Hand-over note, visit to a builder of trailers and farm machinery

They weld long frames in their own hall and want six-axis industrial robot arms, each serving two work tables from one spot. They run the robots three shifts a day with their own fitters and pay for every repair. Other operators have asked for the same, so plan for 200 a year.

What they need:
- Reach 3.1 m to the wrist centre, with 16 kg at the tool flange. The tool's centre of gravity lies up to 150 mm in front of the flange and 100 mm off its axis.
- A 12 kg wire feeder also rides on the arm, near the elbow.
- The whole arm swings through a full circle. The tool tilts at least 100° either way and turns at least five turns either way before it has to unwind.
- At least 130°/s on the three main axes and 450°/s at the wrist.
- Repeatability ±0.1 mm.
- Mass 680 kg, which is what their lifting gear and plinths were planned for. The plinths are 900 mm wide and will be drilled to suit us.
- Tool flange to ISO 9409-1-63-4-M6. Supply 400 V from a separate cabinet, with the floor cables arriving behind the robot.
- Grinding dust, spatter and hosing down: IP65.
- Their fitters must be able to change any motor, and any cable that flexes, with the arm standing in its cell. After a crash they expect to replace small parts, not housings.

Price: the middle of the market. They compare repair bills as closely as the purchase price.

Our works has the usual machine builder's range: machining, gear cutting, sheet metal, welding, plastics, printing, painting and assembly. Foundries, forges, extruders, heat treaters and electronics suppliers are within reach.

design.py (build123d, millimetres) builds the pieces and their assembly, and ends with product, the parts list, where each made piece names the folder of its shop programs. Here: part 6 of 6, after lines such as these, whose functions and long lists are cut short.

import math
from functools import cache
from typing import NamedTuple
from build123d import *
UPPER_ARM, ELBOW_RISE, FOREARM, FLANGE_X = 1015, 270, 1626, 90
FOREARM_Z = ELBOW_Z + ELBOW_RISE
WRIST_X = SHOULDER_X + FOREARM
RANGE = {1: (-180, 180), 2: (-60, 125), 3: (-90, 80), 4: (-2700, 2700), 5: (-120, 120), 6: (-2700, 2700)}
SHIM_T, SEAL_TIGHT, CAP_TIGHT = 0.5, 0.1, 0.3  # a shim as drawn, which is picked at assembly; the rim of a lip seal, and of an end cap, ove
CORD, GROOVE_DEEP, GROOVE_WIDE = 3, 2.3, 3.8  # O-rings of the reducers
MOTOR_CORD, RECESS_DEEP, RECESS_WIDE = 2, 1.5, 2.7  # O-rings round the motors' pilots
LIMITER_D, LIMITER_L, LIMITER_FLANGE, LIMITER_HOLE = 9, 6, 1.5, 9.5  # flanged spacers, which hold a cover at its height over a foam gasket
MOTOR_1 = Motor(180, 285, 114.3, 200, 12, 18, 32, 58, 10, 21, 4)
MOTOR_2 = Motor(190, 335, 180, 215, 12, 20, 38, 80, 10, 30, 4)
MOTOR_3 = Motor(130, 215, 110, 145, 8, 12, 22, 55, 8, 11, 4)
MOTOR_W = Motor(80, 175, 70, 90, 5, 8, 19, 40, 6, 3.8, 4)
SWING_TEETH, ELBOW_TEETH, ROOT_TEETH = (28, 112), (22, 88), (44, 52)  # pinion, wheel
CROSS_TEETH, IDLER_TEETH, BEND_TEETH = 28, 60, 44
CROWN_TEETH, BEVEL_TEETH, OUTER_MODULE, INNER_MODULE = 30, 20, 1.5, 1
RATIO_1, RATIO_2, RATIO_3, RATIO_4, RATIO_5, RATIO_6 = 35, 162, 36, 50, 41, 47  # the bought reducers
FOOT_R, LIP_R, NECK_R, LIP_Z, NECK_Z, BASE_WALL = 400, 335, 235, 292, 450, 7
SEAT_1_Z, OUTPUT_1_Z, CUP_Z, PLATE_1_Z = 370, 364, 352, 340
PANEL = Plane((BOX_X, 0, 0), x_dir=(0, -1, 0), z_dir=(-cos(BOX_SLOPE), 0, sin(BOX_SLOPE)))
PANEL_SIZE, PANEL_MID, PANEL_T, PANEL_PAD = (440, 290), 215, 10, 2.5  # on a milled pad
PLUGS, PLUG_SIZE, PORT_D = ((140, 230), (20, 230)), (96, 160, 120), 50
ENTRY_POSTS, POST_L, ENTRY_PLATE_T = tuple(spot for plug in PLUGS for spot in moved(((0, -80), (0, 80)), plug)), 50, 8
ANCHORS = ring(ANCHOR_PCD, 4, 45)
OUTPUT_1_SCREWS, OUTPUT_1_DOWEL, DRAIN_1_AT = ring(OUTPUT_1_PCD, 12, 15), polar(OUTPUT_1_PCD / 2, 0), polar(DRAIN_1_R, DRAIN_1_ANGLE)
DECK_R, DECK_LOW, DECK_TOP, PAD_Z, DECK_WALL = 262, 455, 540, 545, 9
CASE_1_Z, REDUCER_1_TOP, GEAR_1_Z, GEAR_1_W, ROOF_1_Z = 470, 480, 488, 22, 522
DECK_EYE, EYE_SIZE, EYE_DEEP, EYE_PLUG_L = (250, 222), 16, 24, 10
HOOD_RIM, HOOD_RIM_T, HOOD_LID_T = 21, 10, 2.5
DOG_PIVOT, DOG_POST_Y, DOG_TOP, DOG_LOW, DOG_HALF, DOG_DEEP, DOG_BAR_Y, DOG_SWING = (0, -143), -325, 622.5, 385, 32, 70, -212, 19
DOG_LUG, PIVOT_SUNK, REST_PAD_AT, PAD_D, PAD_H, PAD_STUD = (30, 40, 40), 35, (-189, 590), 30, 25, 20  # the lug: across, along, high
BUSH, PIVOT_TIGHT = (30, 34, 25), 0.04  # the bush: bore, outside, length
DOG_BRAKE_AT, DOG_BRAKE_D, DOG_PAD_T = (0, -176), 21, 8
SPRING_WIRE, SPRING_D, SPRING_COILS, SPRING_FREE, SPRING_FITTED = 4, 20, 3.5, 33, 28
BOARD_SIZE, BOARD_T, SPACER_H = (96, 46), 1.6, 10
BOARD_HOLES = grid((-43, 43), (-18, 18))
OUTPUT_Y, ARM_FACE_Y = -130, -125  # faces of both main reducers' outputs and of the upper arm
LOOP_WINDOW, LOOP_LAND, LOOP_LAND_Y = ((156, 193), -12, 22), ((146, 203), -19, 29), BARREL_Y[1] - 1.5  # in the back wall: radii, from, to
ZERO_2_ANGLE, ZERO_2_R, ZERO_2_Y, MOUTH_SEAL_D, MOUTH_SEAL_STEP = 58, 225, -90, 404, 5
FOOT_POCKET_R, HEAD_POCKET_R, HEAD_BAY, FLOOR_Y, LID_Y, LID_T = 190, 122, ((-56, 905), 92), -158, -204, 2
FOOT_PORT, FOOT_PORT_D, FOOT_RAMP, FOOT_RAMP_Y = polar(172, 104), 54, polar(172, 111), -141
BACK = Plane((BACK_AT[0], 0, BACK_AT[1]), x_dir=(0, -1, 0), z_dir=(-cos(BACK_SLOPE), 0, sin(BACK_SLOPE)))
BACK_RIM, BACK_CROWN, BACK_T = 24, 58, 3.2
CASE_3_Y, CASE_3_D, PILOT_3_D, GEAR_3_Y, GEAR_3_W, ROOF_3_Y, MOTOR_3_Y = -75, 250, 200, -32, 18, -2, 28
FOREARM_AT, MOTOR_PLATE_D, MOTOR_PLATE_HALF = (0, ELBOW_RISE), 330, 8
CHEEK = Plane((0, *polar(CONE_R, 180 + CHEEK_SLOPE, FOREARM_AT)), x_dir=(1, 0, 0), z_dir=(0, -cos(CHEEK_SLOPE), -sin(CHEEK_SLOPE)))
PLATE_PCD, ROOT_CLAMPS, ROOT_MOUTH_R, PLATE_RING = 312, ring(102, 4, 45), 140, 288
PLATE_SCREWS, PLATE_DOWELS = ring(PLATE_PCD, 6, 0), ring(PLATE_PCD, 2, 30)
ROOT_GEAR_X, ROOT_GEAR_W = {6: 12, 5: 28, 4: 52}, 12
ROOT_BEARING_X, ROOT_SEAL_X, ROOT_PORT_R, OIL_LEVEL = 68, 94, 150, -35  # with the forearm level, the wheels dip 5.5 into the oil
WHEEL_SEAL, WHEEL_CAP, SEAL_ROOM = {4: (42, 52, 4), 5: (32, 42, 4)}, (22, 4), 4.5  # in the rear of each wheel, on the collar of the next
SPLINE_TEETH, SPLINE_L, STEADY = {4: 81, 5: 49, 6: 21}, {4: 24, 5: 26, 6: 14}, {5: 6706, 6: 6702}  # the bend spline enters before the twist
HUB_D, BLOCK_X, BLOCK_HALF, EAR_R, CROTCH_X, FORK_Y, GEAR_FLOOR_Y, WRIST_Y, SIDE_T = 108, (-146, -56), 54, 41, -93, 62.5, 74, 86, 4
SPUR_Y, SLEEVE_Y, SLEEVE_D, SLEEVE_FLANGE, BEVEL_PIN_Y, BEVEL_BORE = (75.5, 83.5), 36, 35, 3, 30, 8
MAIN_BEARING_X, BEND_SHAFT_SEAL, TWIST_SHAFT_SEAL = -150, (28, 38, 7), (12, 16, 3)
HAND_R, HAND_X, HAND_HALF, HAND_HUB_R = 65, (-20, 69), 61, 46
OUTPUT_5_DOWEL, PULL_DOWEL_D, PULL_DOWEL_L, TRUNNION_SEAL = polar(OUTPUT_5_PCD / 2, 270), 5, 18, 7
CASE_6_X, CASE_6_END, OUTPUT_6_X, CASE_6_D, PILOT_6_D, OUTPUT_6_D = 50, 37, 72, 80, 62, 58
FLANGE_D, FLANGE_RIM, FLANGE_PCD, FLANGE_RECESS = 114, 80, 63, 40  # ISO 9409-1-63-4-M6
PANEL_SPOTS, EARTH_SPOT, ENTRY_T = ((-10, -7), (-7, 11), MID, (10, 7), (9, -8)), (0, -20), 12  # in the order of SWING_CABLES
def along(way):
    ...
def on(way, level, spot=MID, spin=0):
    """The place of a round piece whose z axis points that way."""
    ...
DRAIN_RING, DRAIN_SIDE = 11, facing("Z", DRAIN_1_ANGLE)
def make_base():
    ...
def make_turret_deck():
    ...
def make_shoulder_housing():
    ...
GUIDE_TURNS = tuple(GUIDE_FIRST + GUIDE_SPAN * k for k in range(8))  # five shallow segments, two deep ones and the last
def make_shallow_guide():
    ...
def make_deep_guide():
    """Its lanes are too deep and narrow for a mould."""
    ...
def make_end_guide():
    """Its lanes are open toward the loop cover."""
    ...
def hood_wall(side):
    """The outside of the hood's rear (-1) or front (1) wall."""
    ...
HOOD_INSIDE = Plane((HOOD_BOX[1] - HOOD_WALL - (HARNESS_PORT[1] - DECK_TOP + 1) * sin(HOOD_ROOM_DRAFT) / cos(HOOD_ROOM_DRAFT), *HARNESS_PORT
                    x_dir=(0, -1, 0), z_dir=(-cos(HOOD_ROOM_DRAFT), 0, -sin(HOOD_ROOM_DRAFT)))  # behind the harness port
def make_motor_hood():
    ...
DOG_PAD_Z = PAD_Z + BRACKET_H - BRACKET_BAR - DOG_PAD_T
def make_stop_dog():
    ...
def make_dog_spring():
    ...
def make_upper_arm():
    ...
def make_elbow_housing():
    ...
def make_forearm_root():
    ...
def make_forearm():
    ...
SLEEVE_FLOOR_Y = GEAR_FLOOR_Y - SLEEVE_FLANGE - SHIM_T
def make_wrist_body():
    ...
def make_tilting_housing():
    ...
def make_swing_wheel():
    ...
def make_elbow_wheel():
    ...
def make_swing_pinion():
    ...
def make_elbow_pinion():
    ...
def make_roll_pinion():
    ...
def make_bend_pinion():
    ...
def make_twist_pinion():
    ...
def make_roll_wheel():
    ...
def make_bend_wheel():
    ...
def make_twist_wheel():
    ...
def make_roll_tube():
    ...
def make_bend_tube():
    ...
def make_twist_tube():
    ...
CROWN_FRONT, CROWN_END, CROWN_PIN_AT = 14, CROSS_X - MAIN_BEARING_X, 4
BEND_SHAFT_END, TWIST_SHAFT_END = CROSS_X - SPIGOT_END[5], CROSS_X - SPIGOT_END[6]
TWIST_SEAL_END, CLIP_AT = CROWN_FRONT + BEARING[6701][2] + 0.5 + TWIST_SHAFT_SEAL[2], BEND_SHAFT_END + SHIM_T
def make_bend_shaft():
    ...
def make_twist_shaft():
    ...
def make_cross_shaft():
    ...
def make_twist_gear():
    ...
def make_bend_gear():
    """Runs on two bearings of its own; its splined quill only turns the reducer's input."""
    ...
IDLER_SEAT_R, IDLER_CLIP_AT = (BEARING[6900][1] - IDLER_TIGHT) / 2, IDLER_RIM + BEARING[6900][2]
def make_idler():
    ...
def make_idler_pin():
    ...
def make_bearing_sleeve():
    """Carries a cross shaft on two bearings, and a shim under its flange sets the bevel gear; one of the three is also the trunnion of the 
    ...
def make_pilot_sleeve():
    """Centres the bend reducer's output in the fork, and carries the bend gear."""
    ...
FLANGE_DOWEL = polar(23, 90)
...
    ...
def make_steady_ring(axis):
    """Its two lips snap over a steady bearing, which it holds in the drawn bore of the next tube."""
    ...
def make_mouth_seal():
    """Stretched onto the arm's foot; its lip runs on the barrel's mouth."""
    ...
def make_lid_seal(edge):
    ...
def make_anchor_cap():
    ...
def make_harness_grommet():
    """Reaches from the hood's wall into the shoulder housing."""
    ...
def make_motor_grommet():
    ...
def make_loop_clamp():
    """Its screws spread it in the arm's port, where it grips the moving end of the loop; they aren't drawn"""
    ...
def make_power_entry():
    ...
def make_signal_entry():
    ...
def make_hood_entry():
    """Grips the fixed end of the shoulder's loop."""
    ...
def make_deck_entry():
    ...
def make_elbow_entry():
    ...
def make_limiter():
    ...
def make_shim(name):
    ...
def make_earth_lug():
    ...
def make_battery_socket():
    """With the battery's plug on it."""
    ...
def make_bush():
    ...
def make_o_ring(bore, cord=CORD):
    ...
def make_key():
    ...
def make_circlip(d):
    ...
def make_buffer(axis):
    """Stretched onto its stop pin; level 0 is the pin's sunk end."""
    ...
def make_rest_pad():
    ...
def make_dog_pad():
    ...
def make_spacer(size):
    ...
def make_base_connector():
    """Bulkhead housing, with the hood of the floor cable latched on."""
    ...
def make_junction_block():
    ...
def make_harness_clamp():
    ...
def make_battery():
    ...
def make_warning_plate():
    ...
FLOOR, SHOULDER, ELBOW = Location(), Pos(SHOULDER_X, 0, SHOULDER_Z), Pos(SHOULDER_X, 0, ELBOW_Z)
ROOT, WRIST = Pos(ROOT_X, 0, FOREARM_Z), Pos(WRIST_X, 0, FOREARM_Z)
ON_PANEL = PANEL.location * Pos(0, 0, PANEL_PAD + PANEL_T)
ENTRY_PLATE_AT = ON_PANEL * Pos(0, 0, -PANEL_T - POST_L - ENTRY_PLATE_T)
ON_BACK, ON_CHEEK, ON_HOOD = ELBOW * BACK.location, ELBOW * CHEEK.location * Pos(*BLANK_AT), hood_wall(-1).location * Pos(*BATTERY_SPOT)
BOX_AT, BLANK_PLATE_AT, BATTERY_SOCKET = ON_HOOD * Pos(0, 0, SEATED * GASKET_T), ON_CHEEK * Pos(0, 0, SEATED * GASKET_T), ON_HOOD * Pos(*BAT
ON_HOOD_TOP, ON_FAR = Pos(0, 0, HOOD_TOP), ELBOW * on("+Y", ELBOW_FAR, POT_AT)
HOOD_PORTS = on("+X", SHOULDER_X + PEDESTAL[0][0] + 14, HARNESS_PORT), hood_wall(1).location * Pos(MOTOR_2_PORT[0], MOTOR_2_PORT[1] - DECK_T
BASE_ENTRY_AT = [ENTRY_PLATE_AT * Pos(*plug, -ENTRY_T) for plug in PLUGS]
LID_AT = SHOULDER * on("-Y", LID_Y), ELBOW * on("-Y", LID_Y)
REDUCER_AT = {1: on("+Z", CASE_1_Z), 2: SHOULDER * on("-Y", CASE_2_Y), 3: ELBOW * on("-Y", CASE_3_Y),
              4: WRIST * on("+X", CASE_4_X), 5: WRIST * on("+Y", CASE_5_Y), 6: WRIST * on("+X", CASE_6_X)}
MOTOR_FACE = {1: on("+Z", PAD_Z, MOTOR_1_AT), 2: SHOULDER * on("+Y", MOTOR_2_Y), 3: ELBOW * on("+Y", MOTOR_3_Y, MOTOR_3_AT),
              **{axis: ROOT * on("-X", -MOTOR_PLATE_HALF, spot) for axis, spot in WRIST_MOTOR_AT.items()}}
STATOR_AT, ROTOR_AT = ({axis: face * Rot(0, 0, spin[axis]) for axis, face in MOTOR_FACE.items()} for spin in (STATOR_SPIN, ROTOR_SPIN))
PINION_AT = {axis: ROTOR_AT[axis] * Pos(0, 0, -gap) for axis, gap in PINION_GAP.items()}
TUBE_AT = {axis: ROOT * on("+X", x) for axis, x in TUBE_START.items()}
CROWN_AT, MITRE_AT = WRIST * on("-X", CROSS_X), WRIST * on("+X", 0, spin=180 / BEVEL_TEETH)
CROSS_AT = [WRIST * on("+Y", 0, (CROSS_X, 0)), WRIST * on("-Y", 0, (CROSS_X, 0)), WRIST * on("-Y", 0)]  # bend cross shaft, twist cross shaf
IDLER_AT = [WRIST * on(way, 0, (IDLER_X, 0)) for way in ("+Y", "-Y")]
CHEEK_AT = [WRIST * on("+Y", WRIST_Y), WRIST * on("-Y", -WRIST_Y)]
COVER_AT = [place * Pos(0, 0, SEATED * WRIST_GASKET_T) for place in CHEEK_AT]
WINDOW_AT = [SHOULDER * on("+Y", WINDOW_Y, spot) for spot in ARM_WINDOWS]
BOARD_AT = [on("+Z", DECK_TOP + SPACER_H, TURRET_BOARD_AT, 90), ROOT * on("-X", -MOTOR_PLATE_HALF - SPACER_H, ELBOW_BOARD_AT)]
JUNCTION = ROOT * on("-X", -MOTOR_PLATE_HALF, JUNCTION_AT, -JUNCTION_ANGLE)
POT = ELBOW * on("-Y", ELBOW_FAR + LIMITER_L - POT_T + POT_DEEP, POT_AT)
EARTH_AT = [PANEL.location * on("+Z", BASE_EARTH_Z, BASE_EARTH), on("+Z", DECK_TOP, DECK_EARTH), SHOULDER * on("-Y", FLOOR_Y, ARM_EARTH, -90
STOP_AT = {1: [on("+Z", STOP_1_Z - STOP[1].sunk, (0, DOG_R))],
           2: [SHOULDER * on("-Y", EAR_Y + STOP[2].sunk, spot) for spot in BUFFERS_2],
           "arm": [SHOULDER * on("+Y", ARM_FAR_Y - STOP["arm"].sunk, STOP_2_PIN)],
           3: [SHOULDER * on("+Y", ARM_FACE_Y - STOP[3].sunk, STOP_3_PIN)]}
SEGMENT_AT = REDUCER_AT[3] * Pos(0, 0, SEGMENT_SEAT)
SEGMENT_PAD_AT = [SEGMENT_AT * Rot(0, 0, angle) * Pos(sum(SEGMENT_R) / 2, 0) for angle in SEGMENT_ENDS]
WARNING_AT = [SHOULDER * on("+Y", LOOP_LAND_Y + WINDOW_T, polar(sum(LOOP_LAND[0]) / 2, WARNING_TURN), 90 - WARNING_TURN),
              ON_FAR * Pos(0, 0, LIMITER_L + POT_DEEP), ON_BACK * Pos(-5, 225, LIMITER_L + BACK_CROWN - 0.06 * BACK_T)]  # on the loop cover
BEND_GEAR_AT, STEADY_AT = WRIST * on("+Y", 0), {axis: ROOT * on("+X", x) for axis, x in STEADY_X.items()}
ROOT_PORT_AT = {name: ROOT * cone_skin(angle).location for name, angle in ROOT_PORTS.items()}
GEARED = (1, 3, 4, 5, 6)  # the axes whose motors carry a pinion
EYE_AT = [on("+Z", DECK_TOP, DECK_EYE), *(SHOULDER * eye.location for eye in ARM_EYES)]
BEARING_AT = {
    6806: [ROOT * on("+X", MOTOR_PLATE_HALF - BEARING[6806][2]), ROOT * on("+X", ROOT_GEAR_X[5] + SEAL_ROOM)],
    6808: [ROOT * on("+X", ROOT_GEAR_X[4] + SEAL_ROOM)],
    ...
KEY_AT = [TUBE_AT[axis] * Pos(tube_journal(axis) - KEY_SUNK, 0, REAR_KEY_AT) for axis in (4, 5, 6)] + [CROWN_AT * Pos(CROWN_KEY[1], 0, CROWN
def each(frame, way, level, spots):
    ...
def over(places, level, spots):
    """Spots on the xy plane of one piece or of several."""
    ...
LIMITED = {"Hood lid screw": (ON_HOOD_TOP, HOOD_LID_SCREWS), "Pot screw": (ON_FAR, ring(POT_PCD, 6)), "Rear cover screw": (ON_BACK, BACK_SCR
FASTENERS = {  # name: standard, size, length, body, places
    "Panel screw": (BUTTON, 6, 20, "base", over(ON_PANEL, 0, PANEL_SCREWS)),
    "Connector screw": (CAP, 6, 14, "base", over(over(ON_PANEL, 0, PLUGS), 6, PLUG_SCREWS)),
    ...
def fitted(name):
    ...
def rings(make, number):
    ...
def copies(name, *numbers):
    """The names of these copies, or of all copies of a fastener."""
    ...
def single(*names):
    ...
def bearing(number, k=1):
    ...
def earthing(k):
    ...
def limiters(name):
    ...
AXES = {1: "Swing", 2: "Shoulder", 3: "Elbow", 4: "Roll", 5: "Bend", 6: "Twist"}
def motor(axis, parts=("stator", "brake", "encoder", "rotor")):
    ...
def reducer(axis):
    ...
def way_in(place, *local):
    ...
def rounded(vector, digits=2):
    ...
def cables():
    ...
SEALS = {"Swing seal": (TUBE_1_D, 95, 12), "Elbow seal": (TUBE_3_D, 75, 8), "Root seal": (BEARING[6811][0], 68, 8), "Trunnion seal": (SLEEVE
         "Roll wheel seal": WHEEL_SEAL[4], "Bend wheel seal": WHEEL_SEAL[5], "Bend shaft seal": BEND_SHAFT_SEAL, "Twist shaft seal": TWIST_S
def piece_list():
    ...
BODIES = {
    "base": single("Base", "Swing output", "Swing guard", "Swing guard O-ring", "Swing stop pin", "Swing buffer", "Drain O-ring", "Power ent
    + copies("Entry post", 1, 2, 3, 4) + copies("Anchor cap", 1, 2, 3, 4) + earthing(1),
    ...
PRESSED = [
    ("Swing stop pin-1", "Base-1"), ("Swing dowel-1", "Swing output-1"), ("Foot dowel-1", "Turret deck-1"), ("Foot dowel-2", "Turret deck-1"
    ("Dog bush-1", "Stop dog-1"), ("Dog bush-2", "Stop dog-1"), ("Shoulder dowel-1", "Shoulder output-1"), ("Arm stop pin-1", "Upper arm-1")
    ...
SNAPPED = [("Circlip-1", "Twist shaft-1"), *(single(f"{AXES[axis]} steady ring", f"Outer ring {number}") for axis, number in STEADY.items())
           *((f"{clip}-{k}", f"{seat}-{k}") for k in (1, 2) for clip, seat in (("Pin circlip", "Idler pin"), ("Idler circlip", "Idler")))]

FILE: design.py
BONDED = [
    *((f"{AXES[axis]} tube-1", other) for axis in (4, 5, 6) for other in (f"{AXES[axis]} wheel-1", f"Key-{axis - 3}")),
    ("Outer ring 6806-1", "Motor plate-1"), ("Outer ring 6806-2", "Bend wheel-1"), ("Outer ring 6808-1", "Roll wheel-1"), ("Outer ring 6800-1", "Pilot sleeve-1"), ("Outer ring 6801-7", "Pilot sleeve-1"),
    *((f"{part}-{k}", seat) for k in (1, 2) for part, seat in (("Outer ring 6811", "Forearm root-1"), ("Outer ring 6701", "Bend shaft-1"), ("Elbow buffer", "Stop segment-1"))),
    *((f"Outer ring 6801-{k + 1}", f"Bearing sleeve-{k // 2 + 1}") for k in range(6)),
    ("Foot lid seal-1", "Foot lid-1"), ("Head lid seal-1", "Head lid-1"),
    ("Warning plate-1", "Loop cover-1"), ("Warning plate-2", "Motor pot-1"), ("Warning plate-3", "Rear cover-1")]


def hinge(name, carrier, moves, place, way, limits=None):
    return {"name": name, "type": "hinge", "on": carrier, "moves": moves, "at": rounded(place.position, 4), "axis": rounded(along(way)), **({"range": list(limits)} if limits else {})}


def spinning(body, carrier, place, way):
    return hinge(body, carrier, body, place, way)


def couple(follows, drive, ratio, follower, driver, **more):
    return {"follows": follows, "drive": drive, "ratio": ratio, "between": [follower, driver], **more}


def reduction(follows, axis, ratio, slow="output"):
    return couple(follows, AXES[axis].lower(), ratio, *single(f"{AXES[axis]} input", f"{AXES[axis]} {slow}"), unit=True)


ROOT_RATIO, BEVEL_RATIO = -ROOT_TEETH[1] / ROOT_TEETH[0], BEVEL_TEETH / CROWN_TEETH

JOINTS = [
    hinge("swing", "base", "turret", FLOOR, "+Z", RANGE[1]), hinge("shoulder", "turret", "upper arm", SHOULDER, "+Y", RANGE[2]), hinge("elbow", "upper arm", "elbow", ELBOW, "+Y", RANGE[3]),
    hinge("roll", "elbow", "wrist", WRIST, "+X", RANGE[4]), hinge("bend", "wrist", "hand", WRIST, "+Y", RANGE[5]), hinge("twist", "hand", "flange", WRIST, "+X", RANGE[6]),
    hinge("stop dog", "turret", "stop dog", Pos(*DOG_PIVOT, PAD_Z), "+Z", (-DOG_SWING, DOG_SWING)) | {"holds_by": single("Dog pad", "Stop bracket")},
    spinning("swing input", "turret", REDUCER_AT[1], "+Z"), spinning("swing rotor", "turret", MOTOR_FACE[1], "+Z"), spinning("shoulder rotor", "turret", MOTOR_FACE[2], "+Y"),
    spinning("elbow input", "elbow", REDUCER_AT[3], "+Y"), spinning("elbow rotor", "elbow", MOTOR_FACE[3], "+Y"),
    *(spinning(f"{AXES[axis].lower()} rotor", "elbow", MOTOR_FACE[axis], "+X") for axis in (4, 5, 6)),
    spinning("roll shaft", "elbow", ROOT, "+X"), spinning("bend shaft", "wrist", CROWN_AT, "+X"), spinning("twist shaft", "wrist", CROWN_AT, "+X"),
    spinning("bend cross shaft", "wrist", CROSS_AT[0], "+Y"), spinning("twist cross shaft", "wrist", CROSS_AT[1], "+Y"),
    spinning("bend idler", "wrist", IDLER_AT[0], "+Y"), spinning("twist idler", "wrist", IDLER_AT[1], "+Y"),
    spinning("bend input", "wrist", WRIST, "+Y"), spinning("twist gear", "wrist", WRIST, "+Y"), spinning("twist input", "hand", WRIST, "+X")]
# The wrist's shafts pass the axes before them: the bend and twist rotors also turn with the roll, and the twist gear also with the bend,
# and the controller adds these turns. Each couple names its main driver only
COUPLES = [
    reduction("swing input", 1, RATIO_1), couple("swing rotor", "swing input", -SWING_TEETH[1] / SWING_TEETH[0], "Swing pinion-1", "Swing wheel-1"),
    reduction("shoulder rotor", 2, -RATIO_2),
    reduction("elbow input", 3, RATIO_3), couple("elbow rotor", "elbow input", -ELBOW_TEETH[1] / ELBOW_TEETH[0], "Elbow pinion-1", "Elbow wheel-1"),
    reduction("roll shaft", 4, -RATIO_4), couple("roll rotor", "roll shaft", ROOT_RATIO, "Roll pinion-1", "Roll wheel-1"),
    reduction("bend input", 5, RATIO_5 + 1, "case"), couple("bend idler", "bend input", -BEND_TEETH / IDLER_TEETH, "Idler-1", "Bend gear-1"),
    couple("bend cross shaft", "bend idler", -IDLER_TEETH / CROSS_TEETH, "Cross shaft-1", "Idler-1"),
    couple("bend shaft", "bend cross shaft", BEVEL_RATIO, "Outer crown-1", "Outer bevel-1"), couple("bend rotor", "bend shaft", ROOT_RATIO, "Bend pinion-1", "Bend wheel-1"),
    reduction("twist input", 6, -RATIO_6), couple("twist gear", "twist input", 1, "Mitre gear-1", "Mitre gear-2"),
    couple("twist idler", "twist gear", -BEND_TEETH / IDLER_TEETH, "Idler-2", "Twist gear-1"),
    couple("twist cross shaft", "twist idler", -IDLER_TEETH / CROSS_TEETH, "Cross shaft-2", "Idler-2"),
    couple("twist shaft", "twist cross shaft", -BEVEL_RATIO, "Inner crown-1", "Inner bevel-1"), couple("twist rotor", "twist shaft", ROOT_RATIO, "Twist pinion-1", "Twist wheel-1")]
# Within the reducer's rating, and within 0.8 of the motor's torque times the ratio (at the wrist 0.6).
RATINGS = {1: (1600, 4000, 170), 2: (3700, 8000, 150), 3: (1100, 2500, 165), 4: (51, 127, 500), 5: (50, 100, 500), 6: (37, 74, 550)}  # N m rated and peak, degrees a second


def placed_from_pilot(face, pilot_at, fit, holes, position):
    """Where a dowel stands in a round hole beside a pilot, that hole is placed from the seating face and the pilot."""
    return {"datums": [face, pilot_at], "features": [{"at": pilot_at, "size": fit}, *({"at": hole, "size": "H7", "position": position} for hole in holes)]}


PLATE_FACE = (MOTOR_PLATE_HALF, 0, PLATE_PCD / 2)
TOLERANCES = {
    "Motor plate": placed_from_pilot(PLATE_FACE, (0, 0, pilot(MOTOR_PLATE_D) / 2), "h7", [(0, *PLATE_DOWELS[0])], 0.05),
    "Forearm root": placed_from_pilot(PLATE_FACE, (MOTOR_PLATE_HALF / 2, 0, MOTOR_PLATE_D / 2), "H7", [(MOTOR_PLATE_HALF + 6, *spot) for spot in PLATE_DOWELS], 0.05),
    "Tool flange": placed_from_pilot((0, 0, OUTPUT_6_X), (OUTPUT_6_D / 2, 0, OUTPUT_6_X - 1), "H7", [(*FLANGE_DOWEL, OUTPUT_6_X + 3)], 0.02)}


def put(names, way=None, travel=0):
    """One step: a copy, a list of copies, a group, or all copies of a fastener, which come along their own axis."""
    if isinstance(names, str) and names in FASTENERS:
        _, _, length, _, places = FASTENERS[names]
        names, way, travel = copies(names), way or way_in(places[0], 0, 0, 1), travel or length + 20
    step = {"put": [names] if isinstance(names, str) else names}
    return step if way is None else step | {"from": rounded(along(way) if isinstance(way, str) else way, 4), "travel": travel}


def one_by_one(name):
    """The copies of a fastener that point different ways."""
    _, _, length, _, places = FASTENERS[name]
    return [put(copy, way_in(place, 0, 0, 1), length + 20) for copy, place in zip(copies(name), places)]


def group(name, steps, way, travel):
    """What is built on the bench, and the step that brings it."""
    return [{"group": name, "steps": steps}, put("@" + name, way, travel)]


def geared_motor(axis, way):
    seal = f"{AXES[axis]} motor O-ring-1" if axis < 4 else f"Wrist motor O-ring-{axis - 3}"
    return [put(motor(axis)), put(seal, way, 70), put(f"{AXES[axis]} pinion-1", way, 70), put(f"Pinion screw-{GEARED.index(axis) + 1}", way_in(PINION_AT[axis], 0, 1, 0), 20)]


def earthed(k):
    return [put(name, way_in(EARTH_AT[k - 1], 0, 0, 1), 30) for name in earthing(k)]


def covered(gasket, cover, screws, way, travel):
    return [put(gasket, way, travel), put(cover, way, travel), put(limiters(screws), way, 20), put(screws)]


def drive_shaft(axis, *bearings):
    """A wheel gets its seal and bearings, then its tube, then the steady bearing. A slotted plate between two wheels pushes the seal home."""
    name = AXES[axis]
    steady = [put(bearing(STEADY[axis]), "+X", 520), put(f"{name} steady ring-1", "+X", 520)] if axis in STEADY else []
    tube = group(f"{name.lower()} tube", [put(f"{name} tube-1"), put(f"Key-{axis - 3}", "+Y", 20)], "+X", 80)
    return group(f"{name.lower()} shaft", [put(f"{name} wheel-1"), *bearings, *tube, *steady], "-X", 1100)


def cartridge(k, shaft, bevel_gear, inward):
    """A wrist gear shaft in its sleeve; each bearing is pressed on by its inner ring."""
    return [put(shaft), put(bearing(6801, 2 * k), inward, 70), put(f"Bearing sleeve-{k}", inward, 70), put(bearing(6801, 2 * k - 1), inward, 30), put(bevel_gear, inward, 30), put(f"Gear pin-{k}", "+X", 30),
            put(f"Sleeve shim-{k}", inward, 70)]


def order():
    back, rear = -PANEL.z_dir, hood_wall(-1).z_dir
    panel = [put("Connector panel-1"), put(copies("Base connector", 1, 2), PANEL.z_dir, 30), put("Connector screw"), put(copies("Entry post", 1, 2, 3, 4), back, 20), put("Entry plate-1", back, 20), put("Post screw"),
             put(single("Power entry", "Signal entry"), back, 30), put("Base entry screw"), put("Panel gasket-1", back, 90)]
    turret = [put("Turret deck-1"), put("Swing seal-1", "-Z", 100), put("Foot dowel"), put("Shoulder housing-1", "+Z", 60), put("Foot screw", travel=140)]
    hood = [put("Motor hood-1"), put("Motor grommet-1", hood_wall(1).z_dir, 20), put("Battery socket-1", rear, 20)]
    dog = [put("Stop dog-1"), put("Dog bush-1", "-Z", 40), put("Dog bush-2", "+Z", 40), put("Dog spring-1", "+Z", 50), put("Dog pad-1", "+Z", 20)]
    bracket = [put("Stop bracket-1"), put("Rest pad-1", "-X", 30), put("Rest pad-2", "+X", 30)]
    arm = [put("Upper arm-1"), put("Arm plug"), put(single("Arm stop pin", "Elbow stop pin"), "+Y", 80), put("Mouth seal-1", "+Y", 30), put("Loop clamp-1", "+Y", 50),
           put("Elbow guard-1", "+Y", 40), put("Elbow guard O-ring-1", "+Y", 180), *earthed(3)]
    elbow_gear = [put(reducer(3)), put("Elbow dowel"), put("Elbow wheel-1", "+Y", 30), put("Elbow wheel screw"), put("Elbow O-ring-1", "+Y", 90)]
    segment = [put("Stop segment-1"), put(copies("Elbow buffer", 1, 2), "-Z", 30)]
    elbow = [put("Elbow housing-1"), put("Elbow seal-1", "-Y", 170), put("Elbow plug"), *one_by_one("Elbow grease plug"), put("Front plug"), *group("elbow reducer", elbow_gear, "-Y", 180),
             put("Elbow case screw", travel=100), *group("stop segment", segment, "-Y", 60), put("Segment screw"), *group("elbow motor", geared_motor(3, "-Y"), "+Y", 260), put("Elbow motor screw", travel=240)]
    plate = [put("Motor plate-1"), put(single("Shim", "Plate O-ring"), "+X", 20), *(step for axis in (4, 5, 6) for step in group(f"{AXES[axis].lower()} motor", geared_motor(axis, "+X"), "-X", 100)),
             put("Wrist motor screw", travel=200), put(copies("Spacer", 5, 6, 7, 8), "-X", 20), put("Encoder board-2", "-X", 30), put("Elbow board screw"), put("Junction block-1", "-X", 30), put("Junction screw"), *earthed(4)]
    root = [put("Forearm root-1"), put("Root plug"), *one_by_one("Cone plug"), put("Breather-1", way_in(ROOT_PORT_AT["vent"], 0, 0, 1), 20), put("Collar dowel"), put("Plate dowel"), put("Root seal-1", "-X", 120),
            *drive_shaft(4, put(bearing(6811, 1), "+X", 50), put(bearing(6811, 2), "+X", 40)), *drive_shaft(5, put("Roll wheel seal-1", "+X", 20), put(bearing(6808), "+X", 20)),
            *drive_shaft(6, put(bearing(6806, 1), "-X", 20), put("Wheel cap-1", "-X", 20), put("Bend wheel seal-1", "+X", 20), put(bearing(6806, 2), "+X", 20)),
            *group("motor plate", plate, "-X", 90), put("Plate screw")]
    twist_shaft = [put("Twist shaft-1"), put(bearing(6701, 1), "+X", 30), put("Inner crown shim-1", "+X", 30), put("Inner crown-1", "+X", 30), put("Gear pin-5", "+Y", 30)]
    shafts = [put("Bend shaft-1"), put("Twist shaft seal-1", "+X", 20), put(bearing(6205, 2), "+X", 60), put(bearing(6205, 1), "+X", 50), put("Outer crown shim-1", "+X", 30), put("Key-4", "+Y", 20),
              put("Outer crown-1", "+X", 30), put("Crown screw"),
              *group("inner shaft", twist_shaft, "+X", 250), put(bearing(6701, 2), "-X", 40), put("Inner crown shim-2", "-X", 40), put("Circlip-1", "-Y", 20)]
    wrist = [put("Wrist body-1"), put("Idler pin-1", "+Y", 30), put("Idler pin-2", "-Y", 30), *one_by_one("Wrist plug"), *group("wrist shafts", shafts, "-X", 90)]
    hand = [put("Tilting housing-1"), put(bearing(6907), "-Y", 30), put("Trunnion seal-1", "-Y", 20), put(reducer(5), "+Y", 50), put("Bend case screw"), *one_by_one("Hand plug"), put("Twist shim-1", "+X", 30),
            *group("twist reducer", [put(reducer(6)), put("Mitre gear-2", "-X", 30), put("Gear pin-4", way_in(MITRE_AT, 1, 0, 0), 30)], "+X", 80),
            put("Twist case screw"), *group("tool flange", [put("Tool flange-1"), put("Flange dowel")], "+X", 20), put("Flange screw")]
    bend_gear = [put("Bend gear-1"), put(bearing(6801, 7), "-Y", 50), put(bearing(6800), "-Y", 40)]
    return [
        put("Base-1"), *earthed(1), *group("connector panel", panel, PANEL.z_dir, 110), put("Panel screw"),
        put("Base plug"), put("Swing drain plug"), put(copies("Anchor cap", 1, 2, 3, 4), "+Z", 20),
        put("Swing stop pin-1", "+Z", 90), put("Swing buffer-1", "+Z", 60), put("Swing guard-1", "+Z", 110), put(single("Swing guard O-ring", "Drain O-ring"), "+Z", 200),
        *group("swing reducer", [put(reducer(1)), put("Swing dowel")], "+Z", 200), put("Swing output screw"), put("Swing O-ring-1", "+Z", 90),
        put("Swing wheel-1", "+Z", 80), put("Swing wheel screw"), *group("turret", turret, "+Z", 120), put("Swing case screw"), put("Deck plug"), put("Deck entry-1", "+Z", 20), put("Deck entry screw"),
        *group("swing motor", geared_motor(1, "-Z"), "+Z", 90), put("Swing motor screw", travel=300), put(copies("Spacer", 1, 2, 3, 4), "+Z", 20), put("Encoder board-1", "+Z", 30), put("Turret board screw"), *earthed(2),
        put("Dog pivot"), *group("stop dog", dog, "+Z", 120), *group("stop bracket", bracket, "+Z", 120), put("Bracket screw", travel=150),
        *group("motor hood", hood, "+Z", 320), put("Hood screw"), put("Harness grommet-1", "-X", 50), {"put": ["Hood entry-1"], "path": [[-40, 0, 0], [0, 0, 140]]}, put("Hood entry screw"),
        put("Shoulder plug"), put(copies("Shoulder stop pin", 1, 2), "-Y", 90), put(copies("Shoulder buffer", 1, 2), "-Y", 50),
        *group("shoulder reducer", [put(reducer(2)), put("Shoulder dowel"), put("Shoulder O-ring-1", "+Y", 90)], "-Y", 160), put("Shoulder case screw", travel=100),
        put([*copies("Deep guide", 1, 2), "End guide-1"], "-Y", 170), put(copies("Shallow guide", 1, 2, 3, 4, 5), "-Y", 50), put("Guide screw", travel=50),
        put("Loop cover-1", "+Y", 20), put("Loop cover screw"), put("Warning plate-1", "+Y", 20),
        put("Shoulder motor O-ring-1", "+Y", 20), put(motor(2), "+Y", 110), put("Shoulder motor screw", travel=350), *group("upper arm", arm, "-Y", 200), put("Shoulder output screw", travel=220),
        *group("elbow housing", elbow, "+Y", 200), put("Elbow output screw", travel=200), put("Elbow entry-1", "+Y", 30), put("Elbow entry screw"),
        put("Cone dowel"), *group("forearm root", root, "+X", 220), put("Cone screw"), put("Forearm-1", "+X", 780), put("Collar screw"),
        put(reducer(4), "+X", 150), put("Roll case screw", travel=100), put("Bend shaft seal-1", "+X", 50), *group("wrist body", wrist, "+X", 220), put("Roll output screw", travel=120),
        *group("bend cartridge", cartridge(1, "Cross shaft-1", "Outer bevel-1", "-Y"), "+Y", 90), *group("twist cartridge", cartridge(2, "Cross shaft-2", "Inner bevel-1", "+Y"), "-Y", 90),
        *group("tilting housing", hand, "+X", 110), put("Pilot sleeve-1", "+Y", 40), *group("trunnion", cartridge(3, "Twist gear-1", "Mitre gear-1", "+Y"), "-Y", 90), put("Sleeve lock", travel=50),
        put("Bend dowel-1", "+Y", 40), put("Bend output screw"), *group("bend gear", bend_gear, "+Y", 60),
        *(step for k, way in ((1, "+Y"), (2, "-Y")) for step in group(f"idler {k}", [put(f"Idler-{k}"), put(bearing(6900, k), way, 20), put(f"Idler circlip-{k}", way, 20)], way, 30)),
        put("Pin circlip-1", "+Y", 20), put("Pin circlip-2", "-Y", 20),
        put("Wrist gasket-1", "+Y", 20), put("Wrist cover-1", "+Y", 20), put("Far cover screw"), put("Wrist gasket-2", "-Y", 20), put("Wrist cover-2", "-Y", 20), put("Near cover screw"),
        *group("window covers", [put(copies("Harness clamp", 1, 2)), put(copies("Window cover", 1, 2), "+Y", 20), put("Clamp screw")], "+Y", 60), put("Window screw"),
        *group("arm lids", [put(single("Foot lid", "Head lid")), put(single("Foot lid seal", "Head lid seal"), "-Y", 20)], "-Y", 170), put("Lid screw", travel=170),
        *covered("Pot gasket-1", "Motor pot-1", "Pot screw", "+Y", 80), *covered("Rear gasket-1", "Rear cover-1", "Rear cover screw", BACK.z_dir, 40),
        put("Warning plate-2", "+Y", 20), put("Warning plate-3", BACK.z_dir, 20),
        put("Blanking gasket-1", CHEEK.z_dir, 20), put("Blanking plate-1", CHEEK.z_dir, 20), put("Blanking screw"),
        put("Battery gasket-1", rear, 20), *group("battery box", [put("Battery box-1"), put("Battery-1", -rear, 40)], rear, 60), put("Battery box screw", travel=90),
        *covered("Hood gasket-1", "Hood lid-1", "Hood lid screw", "+Z", 20),
        *(put(f"Eye plug-{k}", way_in(place, 0, 0, 1), 20) for k, place in enumerate(EYE_AT, 1))]


if __name__ == "__main__":
    connector, spacer, board, window_cover, clamp, key = make_base_connector(), make_spacer(3), make_encoder_board(), make_window_cover(), make_harness_clamp(), make_key()
    cross, sleeve, idler, idler_pin, mitre, wrist_cover, bush = make_cross_shaft(), make_bearing_sleeve(), make_idler(), make_idler_pin(), make_mitre_gear(), make_wrist_cover(), make_bush()
    shoulder_pin, shoulder_buffer, elbow_buffer, rest_pad = make_shoulder_stop_pin(), make_buffer(2), make_elbow_buffer(), make_rest_pad()
    limiter, lug, wrist_gasket, anchor_cap, warning_plate = make_limiter(), make_earth_lug(), make_wrist_gasket(), make_anchor_cap(), make_warning_plate()
    wrist_stator, wrist_brake, wrist_encoder, wrist_rotor = make_motor_stator(MOTOR_W), make_motor_brake(MOTOR_W), make_motor_encoder(MOTOR_W), make_motor_rotor(MOTOR_W)
    assembly = Compound(children=[
        FLOOR * make_base(),  # Base-1
        PANEL.location * Pos(0, 0, PANEL_PAD) * make_panel_gasket(),  # Panel gasket-1
        ON_PANEL * Pos(0, 0, -PANEL_T) * make_connector_panel(),  # Connector panel-1
        *[place * connector for place in over(ON_PANEL, 0, PLUGS)],  # Base connector
        *[place * make_spacer(6) for place in each(ON_PANEL, "-Z", -PANEL_T, ENTRY_POSTS)],  # Entry post
        ENTRY_PLATE_AT * make_entry_plate(),  # Entry plate-1
        BASE_ENTRY_AT[0] * make_power_entry(),  # Power entry-1
        BASE_ENTRY_AT[1] * make_signal_entry(),  # Signal entry-1
        *[place * anchor_cap for place in each(FLOOR, "+Z", LIP_Z, ANCHORS)],  # Anchor cap
        on("+Z", OUTPUT_1_Z - RECESS_DEEP / 2, DRAIN_1_AT) * make_o_ring(DRAIN_RING, MOTOR_CORD),  # Drain O-ring-1
        on("+Z", OUTPUT_1_Z - 5) * make_swing_guard(),  # Swing guard-1
        REDUCER_AT[1] * Pos(0, 0, SWING_OUT + GROOVE_DEEP / 2) * make_o_ring(GUARD_RING[1]),  # Swing guard O-ring-1
        STOP_AT[1][0] * make_swing_stop_pin(),  # Swing stop pin-1
        STOP_AT[1][0] * make_buffer(1),  # Swing buffer-1
        *[place * lug for place in EARTH_AT],  # Earth lug
        REDUCER_AT[1] * make_swing_case(),  # Swing case-1
        REDUCER_AT[1] * make_swing_output(),  # Swing output-1
        REDUCER_AT[1] * make_swing_input(),  # Swing input-1
        REDUCER_AT[1] * Pos(0, 0, -GROOVE_DEEP / 2) * make_o_ring(O_RING[1]),  # Swing O-ring-1
        on("+Z", GEAR_1_Z) * make_swing_wheel(),  # Swing wheel-1
        FLOOR * make_turret_deck(),  # Turret deck-1
        on("-Z", ROOF_1_Z + SEALS["Swing seal"][2]) * make_lip_seal(*SEALS["Swing seal"]),  # Swing seal-1
        on("+Z", PAD_Z) * make_deck_entry(),  # Deck entry-1
        STATOR_AT[1] * make_motor_stator(MOTOR_1),  # Swing stator-1
        STATOR_AT[1] * make_motor_brake(MOTOR_1),  # Swing brake-1
        STATOR_AT[1] * make_motor_encoder(MOTOR_1),  # Swing encoder-1
        ROTOR_AT[1] * make_motor_rotor(MOTOR_1),  # Swing rotor-1
        PINION_AT[1] * make_swing_pinion(),  # Swing pinion-1
        MOTOR_FACE[1] * Pos(0, 0, -RECESS_DEEP / 2) * make_o_ring(round(MOTOR_1.pilot), MOTOR_CORD),  # Swing motor O-ring-1
        *[place * spacer for place in over(BOARD_AT, -SPACER_H, BOARD_HOLES)],  # Spacer
        *[place * board for place in BOARD_AT],  # Encoder board
        FLOOR * make_motor_hood(),  # Motor hood-1
        ON_HOOD_TOP * make_hood_gasket(),  # Hood gasket-1
        ON_HOOD_TOP * Pos(0, 0, LIMITER_L - HOOD_LID_T) * make_hood_lid(),  # Hood lid-1
        *[place * limiter for face, spots in LIMITED.values() for place in over(face, 0, spots)],  # Limiter
        HOOD_PORTS[0] * make_harness_grommet(),  # Harness grommet-1
        HOOD_INSIDE.location * make_hood_entry(),  # Hood entry-1
        HOOD_PORTS[1] * make_motor_grommet(),  # Motor grommet-1
        BATTERY_SOCKET * make_battery_socket(),  # Battery socket-1
        ON_HOOD * make_battery_gasket(),  # Battery gasket-1
        BOX_AT * make_battery_box(),  # Battery box-1
        BOX_AT * make_battery(),  # Battery-1
        FLOOR * make_stop_dog(),  # Stop dog-1
        on("+Z", DOG_PAD_Z - SPRING_FITTED, DOG_BRAKE_AT) * make_dog_spring(),  # Dog spring-1
        on("+Z", DOG_PAD_Z, DOG_BRAKE_AT) * make_dog_pad(),  # Dog pad-1
        *[on("+Z", level, DOG_PIVOT) * bush for level in (PAD_Z, DOG_TOP - BUSH[2])],  # Dog bush
        Pos(0, 0, PAD_Z) * make_stop_bracket(),  # Stop bracket-1
        *[on(way, x, REST_PAD_AT) * rest_pad for way, x in (("-X", BRACKET_INNER), ("+X", -BRACKET_INNER))],  # Rest pad
        SHOULDER * make_shoulder_housing(),  # Shoulder housing-1
        *[place * shoulder_pin for place in STOP_AT[2]],  # Shoulder stop pin
        *[place * shoulder_buffer for place in STOP_AT[2]],  # Shoulder buffer
        REDUCER_AT[2] * make_shoulder_case(),  # Shoulder case-1
        REDUCER_AT[2] * make_shoulder_output(),  # Shoulder output-1
        REDUCER_AT[2] * make_shoulder_input(),  # Shoulder input-1
        *[REDUCER_AT[2] * Rot(0, 0, turn) * make_shallow_guide() for turn in GUIDE_TURNS[:5]],  # Shallow guide
        *[REDUCER_AT[2] * Rot(0, 0, turn) * make_deep_guide() for turn in GUIDE_TURNS[5:7]],  # Deep guide
        REDUCER_AT[2] * Rot(0, 0, GUIDE_TURNS[7]) * make_end_guide(),  # End guide-1
        SHOULDER * on("-Y", LOOP_LAND_Y + WINDOW_T) * make_loop_cover(),  # Loop cover-1
        *[place * warning_plate for place in WARNING_AT],  # Warning plate
        REDUCER_AT[2] * Pos(0, 0, GROOVE_DEEP / 2) * make_o_ring(O_RING[2]),  # Shoulder O-ring-1
        STATOR_AT[2] * make_motor_stator(MOTOR_2),  # Shoulder stator-1
        STATOR_AT[2] * make_motor_brake(MOTOR_2),  # Shoulder brake-1
        STATOR_AT[2] * make_motor_encoder(MOTOR_2),  # Shoulder encoder-1
        ROTOR_AT[2] * make_motor_rotor(MOTOR_2),  # Shoulder rotor-1
        MOTOR_FACE[2] * Pos(0, 0, -RECESS_DEEP / 2) * make_o_ring(MOTOR_2.pilot, MOTOR_CORD),  # Shoulder motor O-ring-1
        SHOULDER * make_upper_arm(),  # Upper arm-1
        SHOULDER * on("+Y", ARM_FACE_Y - MOUTH_SEAL_STEP) * make_mouth_seal(),  # Mouth seal-1
        STOP_AT["arm"][0] * make_arm_stop_pin(),  # Arm stop pin-1
        SHOULDER * on("-Y", FLOOR_Y, FOOT_PORT) * make_loop_clamp(),  # Loop clamp-1
        LID_AT[0] * make_foot_lid(),  # Foot lid-1
        LID_AT[0] * make_lid_seal(foot_lid_outline),  # Foot lid seal-1
        LID_AT[1] * make_head_lid(),  # Head lid-1
        LID_AT[1] * make_lid_seal(head_lid_outline),  # Head lid seal-1
        *[place * window_cover for place in WINDOW_AT],  # Window cover
        *[place * clamp for place in WINDOW_AT],  # Harness clamp
        *[place * Pos(0, 0, -0.5) * make_set_screw(EYE_SIZE, EYE_PLUG_L) for place in EYE_AT],  # Eye plug
        ELBOW * on("+Y", OUTPUT_Y - 5) * make_elbow_guard(),  # Elbow guard-1
        REDUCER_AT[3] * Pos(0, 0, ELBOW_OUT - GROOVE_DEEP / 2) * make_o_ring(GUARD_RING[3]),  # Elbow guard O-ring-1
        STOP_AT[3][0] * make_elbow_stop_pin(),  # Elbow stop pin-1
        ELBOW * make_elbow_housing(),  # Elbow housing-1
        REDUCER_AT[3] * make_elbow_case(),  # Elbow case-1
        REDUCER_AT[3] * make_elbow_output(),  # Elbow output-1
        REDUCER_AT[3] * make_elbow_input(),  # Elbow input-1
        REDUCER_AT[3] * Pos(0, 0, GROOVE_DEEP / 2) * make_o_ring(O_RING[3]),  # Elbow O-ring-1
        SEGMENT_AT * make_stop_segment(),  # Stop segment-1
        *[place * elbow_buffer for place in SEGMENT_PAD_AT],  # Elbow buffer
        ELBOW * on("-Y", MOTOR_3_Y + ENTRY_T) * make_elbow_entry(),  # Elbow entry-1
        ELBOW * on("+Y", GEAR_3_Y) * make_elbow_wheel(),  # Elbow wheel-1
        ELBOW * on("-Y", ROOF_3_Y + SEALS["Elbow seal"][2]) * make_lip_seal(*SEALS["Elbow seal"]),  # Elbow seal-1
        STATOR_AT[3] * make_motor_stator(MOTOR_3),  # Elbow stator-1
        STATOR_AT[3] * make_motor_brake(MOTOR_3),  # Elbow brake-1
        STATOR_AT[3] * make_motor_encoder(MOTOR_3),  # Elbow encoder-1
        ROTOR_AT[3] * make_motor_rotor(MOTOR_3),  # Elbow rotor-1
        PINION_AT[3] * make_elbow_pinion(),  # Elbow pinion-1
        MOTOR_FACE[3] * Pos(0, 0, -RECESS_DEEP / 2) * make_o_ring(MOTOR_3.pilot, MOTOR_CORD),  # Elbow motor O-ring-1
        ON_FAR * make_pot_gasket(),  # Pot gasket-1
        POT * make_motor_pot(),  # Motor pot-1
        ON_BACK * make_rear_gasket(),  # Rear gasket-1
        ON_BACK * Pos(0, 0, LIMITER_L - BACK_T) * make_rear_cover(),  # Rear cover-1
        ON_CHEEK * make_blanking_gasket(),  # Blanking gasket-1
        BLANK_PLATE_AT * make_blanking_plate(),  # Blanking plate-1
        ROOT * make_forearm_root(),  # Forearm root-1
        ROOT * on("-X", ROOT_SEAL_X + SEALS["Root seal"][2]) * make_lip_seal(*SEALS["Root seal"]),  # Root seal-1

        ROOT * make_motor_plate(),  # Motor plate-1
        ROOT * on("+X", SHIM_X) * make_shim("Shim"),  # Shim-1
        ROOT * on("+X", MOTOR_PLATE_HALF - GROOVE_DEEP / 2) * make_o_ring(PLATE_RING),  # Plate O-ring-1
        ROOT_PORT_AT["vent"] * make_breather(),  # Breather-1
        *[MOTOR_FACE[axis] * Pos(0, 0, -RECESS_DEEP / 2) * make_o_ring(MOTOR_W.pilot, MOTOR_CORD) for axis in (4, 5, 6)],  # Wrist motor O-ring
        JUNCTION * make_junction_block(),  # Junction block-1
        *[STATOR_AT[axis] * wrist_stator for axis in (4, 5, 6)],  # Wrist stator
        *[STATOR_AT[axis] * wrist_brake for axis in (4, 5, 6)],  # Wrist brake
        *[STATOR_AT[axis] * wrist_encoder for axis in (4, 5, 6)],  # Wrist encoder
        *[ROTOR_AT[axis] * wrist_rotor for axis in (4, 5, 6)],  # Wrist rotor
        PINION_AT[4] * make_roll_pinion(),  # Roll pinion-1
        PINION_AT[5] * make_bend_pinion(),  # Bend pinion-1
        PINION_AT[6] * make_twist_pinion(),  # Twist pinion-1
        ROOT * on("+X", ROOT_GEAR_X[4]) * make_roll_wheel(),  # Roll wheel-1
        ROOT * on("+X", ROOT_GEAR_X[5]) * make_bend_wheel(),  # Bend wheel-1
        ROOT * on("+X", ROOT_GEAR_X[6]) * make_twist_wheel(),  # Twist wheel-1
        ROOT * on("-X", ROOT_GEAR_X[4] + WHEEL_SEAL[4][2]) * make_lip_seal(*WHEEL_SEAL[4]),  # Roll wheel seal-1
        ROOT * on("-X", ROOT_GEAR_X[5] + WHEEL_SEAL[5][2]) * make_lip_seal(*WHEEL_SEAL[5]),  # Bend wheel seal-1
        BEARING_AT[6806][0] * make_wheel_cap(),  # Wheel cap-1
        TUBE_AT[4] * make_roll_tube(),  # Roll tube-1
        TUBE_AT[5] * make_bend_tube(),  # Bend tube-1
        TUBE_AT[6] * make_twist_tube(),  # Twist tube-1
        STEADY_AT[5] * make_steady_ring(5),  # Bend steady ring-1
        STEADY_AT[6] * make_steady_ring(6),  # Twist steady ring-1
        *[place * key for place in KEY_AT],  # Key
        WRIST * make_forearm(),  # Forearm-1
        REDUCER_AT[4] * make_roll_case(),  # Roll case-1
        REDUCER_AT[4] * make_roll_output(),  # Roll output-1
        REDUCER_AT[4] * make_roll_input(),  # Roll input-1
        WRIST * make_wrist_body(),  # Wrist body-1
        CROWN_AT * make_bend_shaft(),  # Bend shaft-1
        CROWN_AT * make_twist_shaft(),  # Twist shaft-1
        CROWN_AT * make_outer_crown(),  # Outer crown-1
        CROWN_AT * make_inner_crown(),  # Inner crown-1
        CROWN_AT * Pos(0, 0, CLIP_AT) * make_circlip(12),  # Circlip-1
        REDUCER_AT[4] * Pos(0, 0, ROLL_OUT - 3) * make_lip_seal(*BEND_SHAFT_SEAL),  # Bend shaft seal-1
        CROWN_AT * on("-Z", TWIST_SEAL_END) * make_lip_seal(*TWIST_SHAFT_SEAL),  # Twist shaft seal-1
        CROWN_AT * Pos(0, 0, CROWN_END - SHIM_T) * make_shim("Outer crown shim"),  # Outer crown shim-1
        *[CROWN_AT * Pos(0, 0, z) * make_shim("Inner crown shim") for z in (CROWN_FRONT - SHIM_T, BEND_SHAFT_END)],  # Inner crown shim
        *[place * Pos(0, 0, SLEEVE_FLOOR_Y) * make_shim("Sleeve shim") for place in CROSS_AT],  # Sleeve shim
        *[place * sleeve for place in CROSS_AT],  # Bearing sleeve
        *[place * cross for place in CROSS_AT[:2]],  # Cross shaft
        CROSS_AT[0] * make_outer_bevel(),  # Outer bevel-1
        CROSS_AT[1] * make_inner_bevel(),  # Inner bevel-1
        CROSS_AT[2] * make_twist_gear(),  # Twist gear-1
        *[place * mitre for place in (CROSS_AT[2], MITRE_AT)],  # Mitre gear
        *[place * idler_pin for place in IDLER_AT],  # Idler pin
        *[place * Pos(0, 0, SPUR_Y[0]) * Rot(0, 0, 180 / IDLER_TEETH) * idler for place in IDLER_AT],  # Idler
        *[place * Pos(0, 0, SPUR_Y[0] + IDLER_CLIP_AT) * make_circlip(22) for place in IDLER_AT],  # Idler circlip
        *[place * Pos(0, 0, SPUR_Y[0] + IDLER_CLIP_AT) * make_circlip(10) for place in IDLER_AT],  # Pin circlip
        WRIST * on("+Y", GEAR_FLOOR_Y - PULL_DOWEL_L, OUTPUT_5_DOWEL) * make_pull_dowel(),  # Bend dowel-1
        BEND_GEAR_AT * make_pilot_sleeve(),  # Pilot sleeve-1
        BEND_GEAR_AT * make_bend_gear(),  # Bend gear-1
        *[place * wrist_gasket for place in CHEEK_AT],  # Wrist gasket
        *[place * wrist_cover for place in COVER_AT],  # Wrist cover
        WRIST * make_tilting_housing(),  # Tilting housing-1
        WRIST * on("+Y", -HAND_HALF) * make_lip_seal(*SEALS["Trunnion seal"]),  # Trunnion seal-1
        REDUCER_AT[5] * make_bend_case(),  # Bend case-1
        REDUCER_AT[5] * make_bend_output(),  # Bend output-1
        REDUCER_AT[5] * make_bend_input(),  # Bend input-1
        REDUCER_AT[6] * make_twist_case(),  # Twist case-1
        REDUCER_AT[6] * Pos(0, 0, -SHIM_T) * make_twist_shim(),  # Twist shim-1
        REDUCER_AT[6] * make_twist_output(),  # Twist output-1
        MITRE_AT * Pos(0, 0, CASE_6_X) * make_twist_input(),  # Twist input-1
        WRIST * on("+X", 0) * make_tool_flange(),  # Tool flange-1
        *rings(make_inner_ring, 6806),  # Inner ring 6806
        *rings(make_outer_ring, 6806),  # Outer ring 6806
        *rings(make_inner_ring, 6808),  # Inner ring 6808
        *rings(make_outer_ring, 6808),  # Outer ring 6808
        *rings(make_inner_ring, 6811),  # Inner ring 6811
        *rings(make_outer_ring, 6811),  # Outer ring 6811
        *rings(make_inner_ring, 6702),  # Inner ring 6702
        *rings(make_outer_ring, 6702),  # Outer ring 6702
        *rings(make_inner_ring, 6706),  # Inner ring 6706
        *rings(make_outer_ring, 6706),  # Outer ring 6706
        *rings(make_inner_ring, 6205),  # Inner ring 6205
        *rings(make_outer_ring, 6205),  # Outer ring 6205
        *rings(make_inner_ring, 6701),  # Inner ring 6701
        *rings(make_outer_ring, 6701),  # Outer ring 6701
        *rings(make_inner_ring, 6801),  # Inner ring 6801
        *rings(make_outer_ring, 6801),  # Outer ring 6801
        *rings(make_inner_ring, 6800),  # Inner ring 6800
        *rings(make_outer_ring, 6800),  # Outer ring 6800
        *rings(make_inner_ring, 6900),  # Inner ring 6900
        *rings(make_outer_ring, 6900),  # Outer ring 6900
        *rings(make_inner_ring, 6907),  # Inner ring 6907
        *rings(make_outer_ring, 6907),  # Outer ring 6907
        *fitted("Panel screw"),  # Panel screw
        *fitted("Connector screw"),  # Connector screw
        *fitted("Post screw"),  # Post screw
        *fitted("Base entry screw"),  # Base entry screw
        *fitted("Base plug"),  # Base plug
        *fitted("Swing drain plug"),  # Swing drain plug
        *fitted("Swing dowel"),  # Swing dowel
        *fitted("Swing output screw"),  # Swing output screw
        *fitted("Swing wheel screw"),  # Swing wheel screw
        *fitted("Swing case screw"),  # Swing case screw
        *fitted("Foot dowel"),  # Foot dowel
        *fitted("Foot screw"),  # Foot screw
        *fitted("Swing motor screw"),  # Swing motor screw
        *fitted("Deck plug"),  # Deck plug
        *fitted("Deck entry screw"),  # Deck entry screw
        *fitted("Turret board screw"),  # Turret board screw
        *fitted("Hood screw"),  # Hood screw
        *fitted("Hood entry screw"),  # Hood entry screw
        *fitted("Battery box screw"),  # Battery box screw
        *fitted("Hood lid screw"),  # Hood lid screw
        *fitted("Dog pivot"),  # Dog pivot
        *fitted("Bracket screw"),  # Bracket screw
        *fitted("Shoulder case screw"),  # Shoulder case screw
        *fitted("Guide screw"),  # Guide screw
        *fitted("Loop cover screw"),  # Loop cover screw
        *fitted("Shoulder motor screw"),  # Shoulder motor screw
        *fitted("Shoulder plug"),  # Shoulder plug
        *fitted("Shoulder dowel"),  # Shoulder dowel
        *fitted("Shoulder output screw"),  # Shoulder output screw
        *fitted("Elbow dowel"),  # Elbow dowel
        *fitted("Elbow output screw"),  # Elbow output screw
        *fitted("Arm plug"),  # Arm plug
        *fitted("Lid screw"),  # Lid screw
        *fitted("Clamp screw"),  # Clamp screw
        *fitted("Window screw"),  # Window screw
        *fitted("Elbow wheel screw"),  # Elbow wheel screw
        *fitted("Elbow case screw"),  # Elbow case screw
        *fitted("Segment screw"),  # Segment screw
        *fitted("Elbow motor screw"),  # Elbow motor screw
        *fitted("Elbow plug"),  # Elbow plug
        *fitted("Elbow grease plug"),  # Elbow grease plug
        *fitted("Elbow entry screw"),  # Elbow entry screw
        *fitted("Front plug"),  # Front plug
        *fitted("Pot screw"),  # Pot screw
        *fitted("Rear cover screw"),  # Rear cover screw
        *fitted("Blanking screw"),  # Blanking screw
        *fitted("Root plug"),  # Root plug
        *fitted("Cone plug"),  # Cone plug
        *fitted("Plate dowel"),  # Plate dowel
        *fitted("Plate screw"),  # Plate screw
        *fitted("Wrist motor screw"),  # Wrist motor screw
        *fitted("Elbow board screw"),  # Elbow board screw
        *fitted("Junction screw"),  # Junction screw
        *fitted("Cone dowel"),  # Cone dowel
        *fitted("Cone screw"),  # Cone screw
        *fitted("Collar dowel"),  # Collar dowel
        *fitted("Collar screw"),  # Collar screw
        *fitted("Roll case screw"),  # Roll case screw
        *fitted("Roll output screw"),  # Roll output screw
        *fitted("Sleeve lock"),  # Sleeve lock
        *fitted("Wrist plug"),  # Wrist plug
        *fitted("Bend output screw"),  # Bend output screw
        *fitted("Far cover screw"),  # Far cover screw
        *fitted("Near cover screw"),  # Near cover screw
        *fitted("Hand plug"),  # Hand plug
        *fitted("Bend case screw"),  # Bend case screw
        *fitted("Twist case screw"),  # Twist case screw
        *fitted("Flange dowel"),  # Flange dowel
        *fitted("Flange screw"),  # Flange screw
        *fitted("Crown screw"),  # Crown screw
        *fitted("Pinion screw"),  # Pinion screw
        *fitted("Earth screw"),  # Earth screw
        *fitted("Gear pin"),  # Gear pin
    ])
    product = {
        "name": "Six-axis industrial robot arm, 16 kg, reach 3.1 m",
        "yearly": 200,
        "pieces": piece_list(),
        "bodies": {body: names + [copy for name, fastener in FASTENERS.items() if fastener[3] == body for copy in copies(name)] for body, names in BODIES.items()},
        "joins": [[*pair, "press"] for pair in PRESSED] + [[*pair, "glue"] for pair in BONDED] + [[*pair, "snap"] for pair in SNAPPED],
        "joints": JOINTS,
        "couples": COUPLES,
        "followers": [{"joint": "stop dog", "between": ["Stop dog-1", "Swing buffer-1"], "pushed": True}],
        "stops": [{"joint": "stop dog", "at": side * DOG_SWING, "between": ["Stop dog-1", f"Rest pad-{k}"]} for k, side in ((1, 1), (2, -1))],
        # The twist motor turns with the roll as well as with the bend
        "drives": [{"joint": AXES[axis].lower(), "by": motor(axis, ("stator", "rotor")), "rated": rated, "peak": peak, "speed": speed, "brake": True, **{5: {"with": "roll"}, 6: {"with": "bend"}}.get(axis, {})}
                   for axis, (rated, peak, speed) in RATINGS.items()],
        "tools": [{"on": "Tool flange-1", "at": [WRIST_X + FLANGE_X, 0, FOREARM_Z], "payload_kg": 16}],
        "carries": [{"on": ["Tool flange-1"], "newtons": 160}, {"on": ["Elbow housing-1"], "newtons": 120}],  # the payload, and 12 kg on the ledge
        # Rails, all from the cabinet, which holds the six drives, the stop button and the contactors that it opens:
        #   motor power, 400 V three-phase, fused in the cabinet, by base connector 1 (40 A a pin), with earth and two brake cores in each cable:
        #     swing motor 12 A (24 peak), 4 mm2, cable of 15; shoulder motor 20 A (40 peak), 6 mm2, cable of 17; elbow motor 7 A (15 peak), 1 mm2, cable of 8;
        #     roll, bend and twist motors 2 A (6 peak) each, 0.34 mm2, cable of 9 to the junction block, and three of 6 from there
        #   earth, from the motor cables' earth cores: a lead of 4 to a lug with its own screw in base, turret, upper arm and elbow
        #   brakes, 24 V from each drive's brake output: 1.1, 1.3, 0.8 and three times 0.4 A, in the motor cables
        #   signals, by base connector 2: 24 V 0.4 A, and for each encoder an RS-485 twisted pair of its own, which its drive biases and which ends in 120 ohm in drive and encoder;
        #     six pairs in a cable of 9 to the turret's board, four in one of 8 on to the elbow's; each board has a fuse; the plugs on the boards aren't drawn
        #   encoders with winding sensors, 5 V 0.1 A each behind a resettable fuse on the board: cables of 6, two in the turret and four in the elbow
        #   backup, 3.6 V 0.3 mA from the battery behind the hood: two leads of 2 by the socket in its box to a diode on the turret's board, then in the signal cables
        # Motor and signal cables are screened robot cables with a PUR sheath, for torsion and for rolling bends of 7.5 diameters.
        # The signal cables' screens are earthed at the base connector, and by the boards' mounting pads.
        "cables": cables(),
        # The harness is drawn in once the hood stands: its loop is laid in the lanes of the guide, and it is fed on as arm and elbow come on. It is renewed through the loop cover.
        # Entries, grommets and clamps are split, and close round it. No step lists it
        "order": order(),
        "show": [{"move": {"swing": -25, "shoulder": 10, "twist": -90}, "seconds": 0.7},
                 {"move": {"swing": -50, "shoulder": 45, "elbow": -15, "bend": 54}, "seconds": 0.9},
                 {"move": {"swing": 15, "twist": 180}, "seconds": 1.4},
                 {"move": {"swing": 45, "shoulder": -30, "elbow": -10, "roll": 180, "bend": -70, "twist": 0}, "seconds": 1.3},
                 {"move": {"swing": 70, "shoulder": 65, "elbow": -40, "roll": 0, "bend": 65, "twist": -180}, "seconds": 1.2},
                 {"move": {joint.lower(): 0 for joint in AXES.values()}, "seconds": 1.3}],
        "tolerances": TOLERANCES,
        "spec": {"grams": 680000, "volts": 400, "ip": 65, "mates": [["Tool flange-1", f"PCD {FLANGE_PCD}"]]},
        "stands": False,
        "mounted": ["Base-1"],
    }
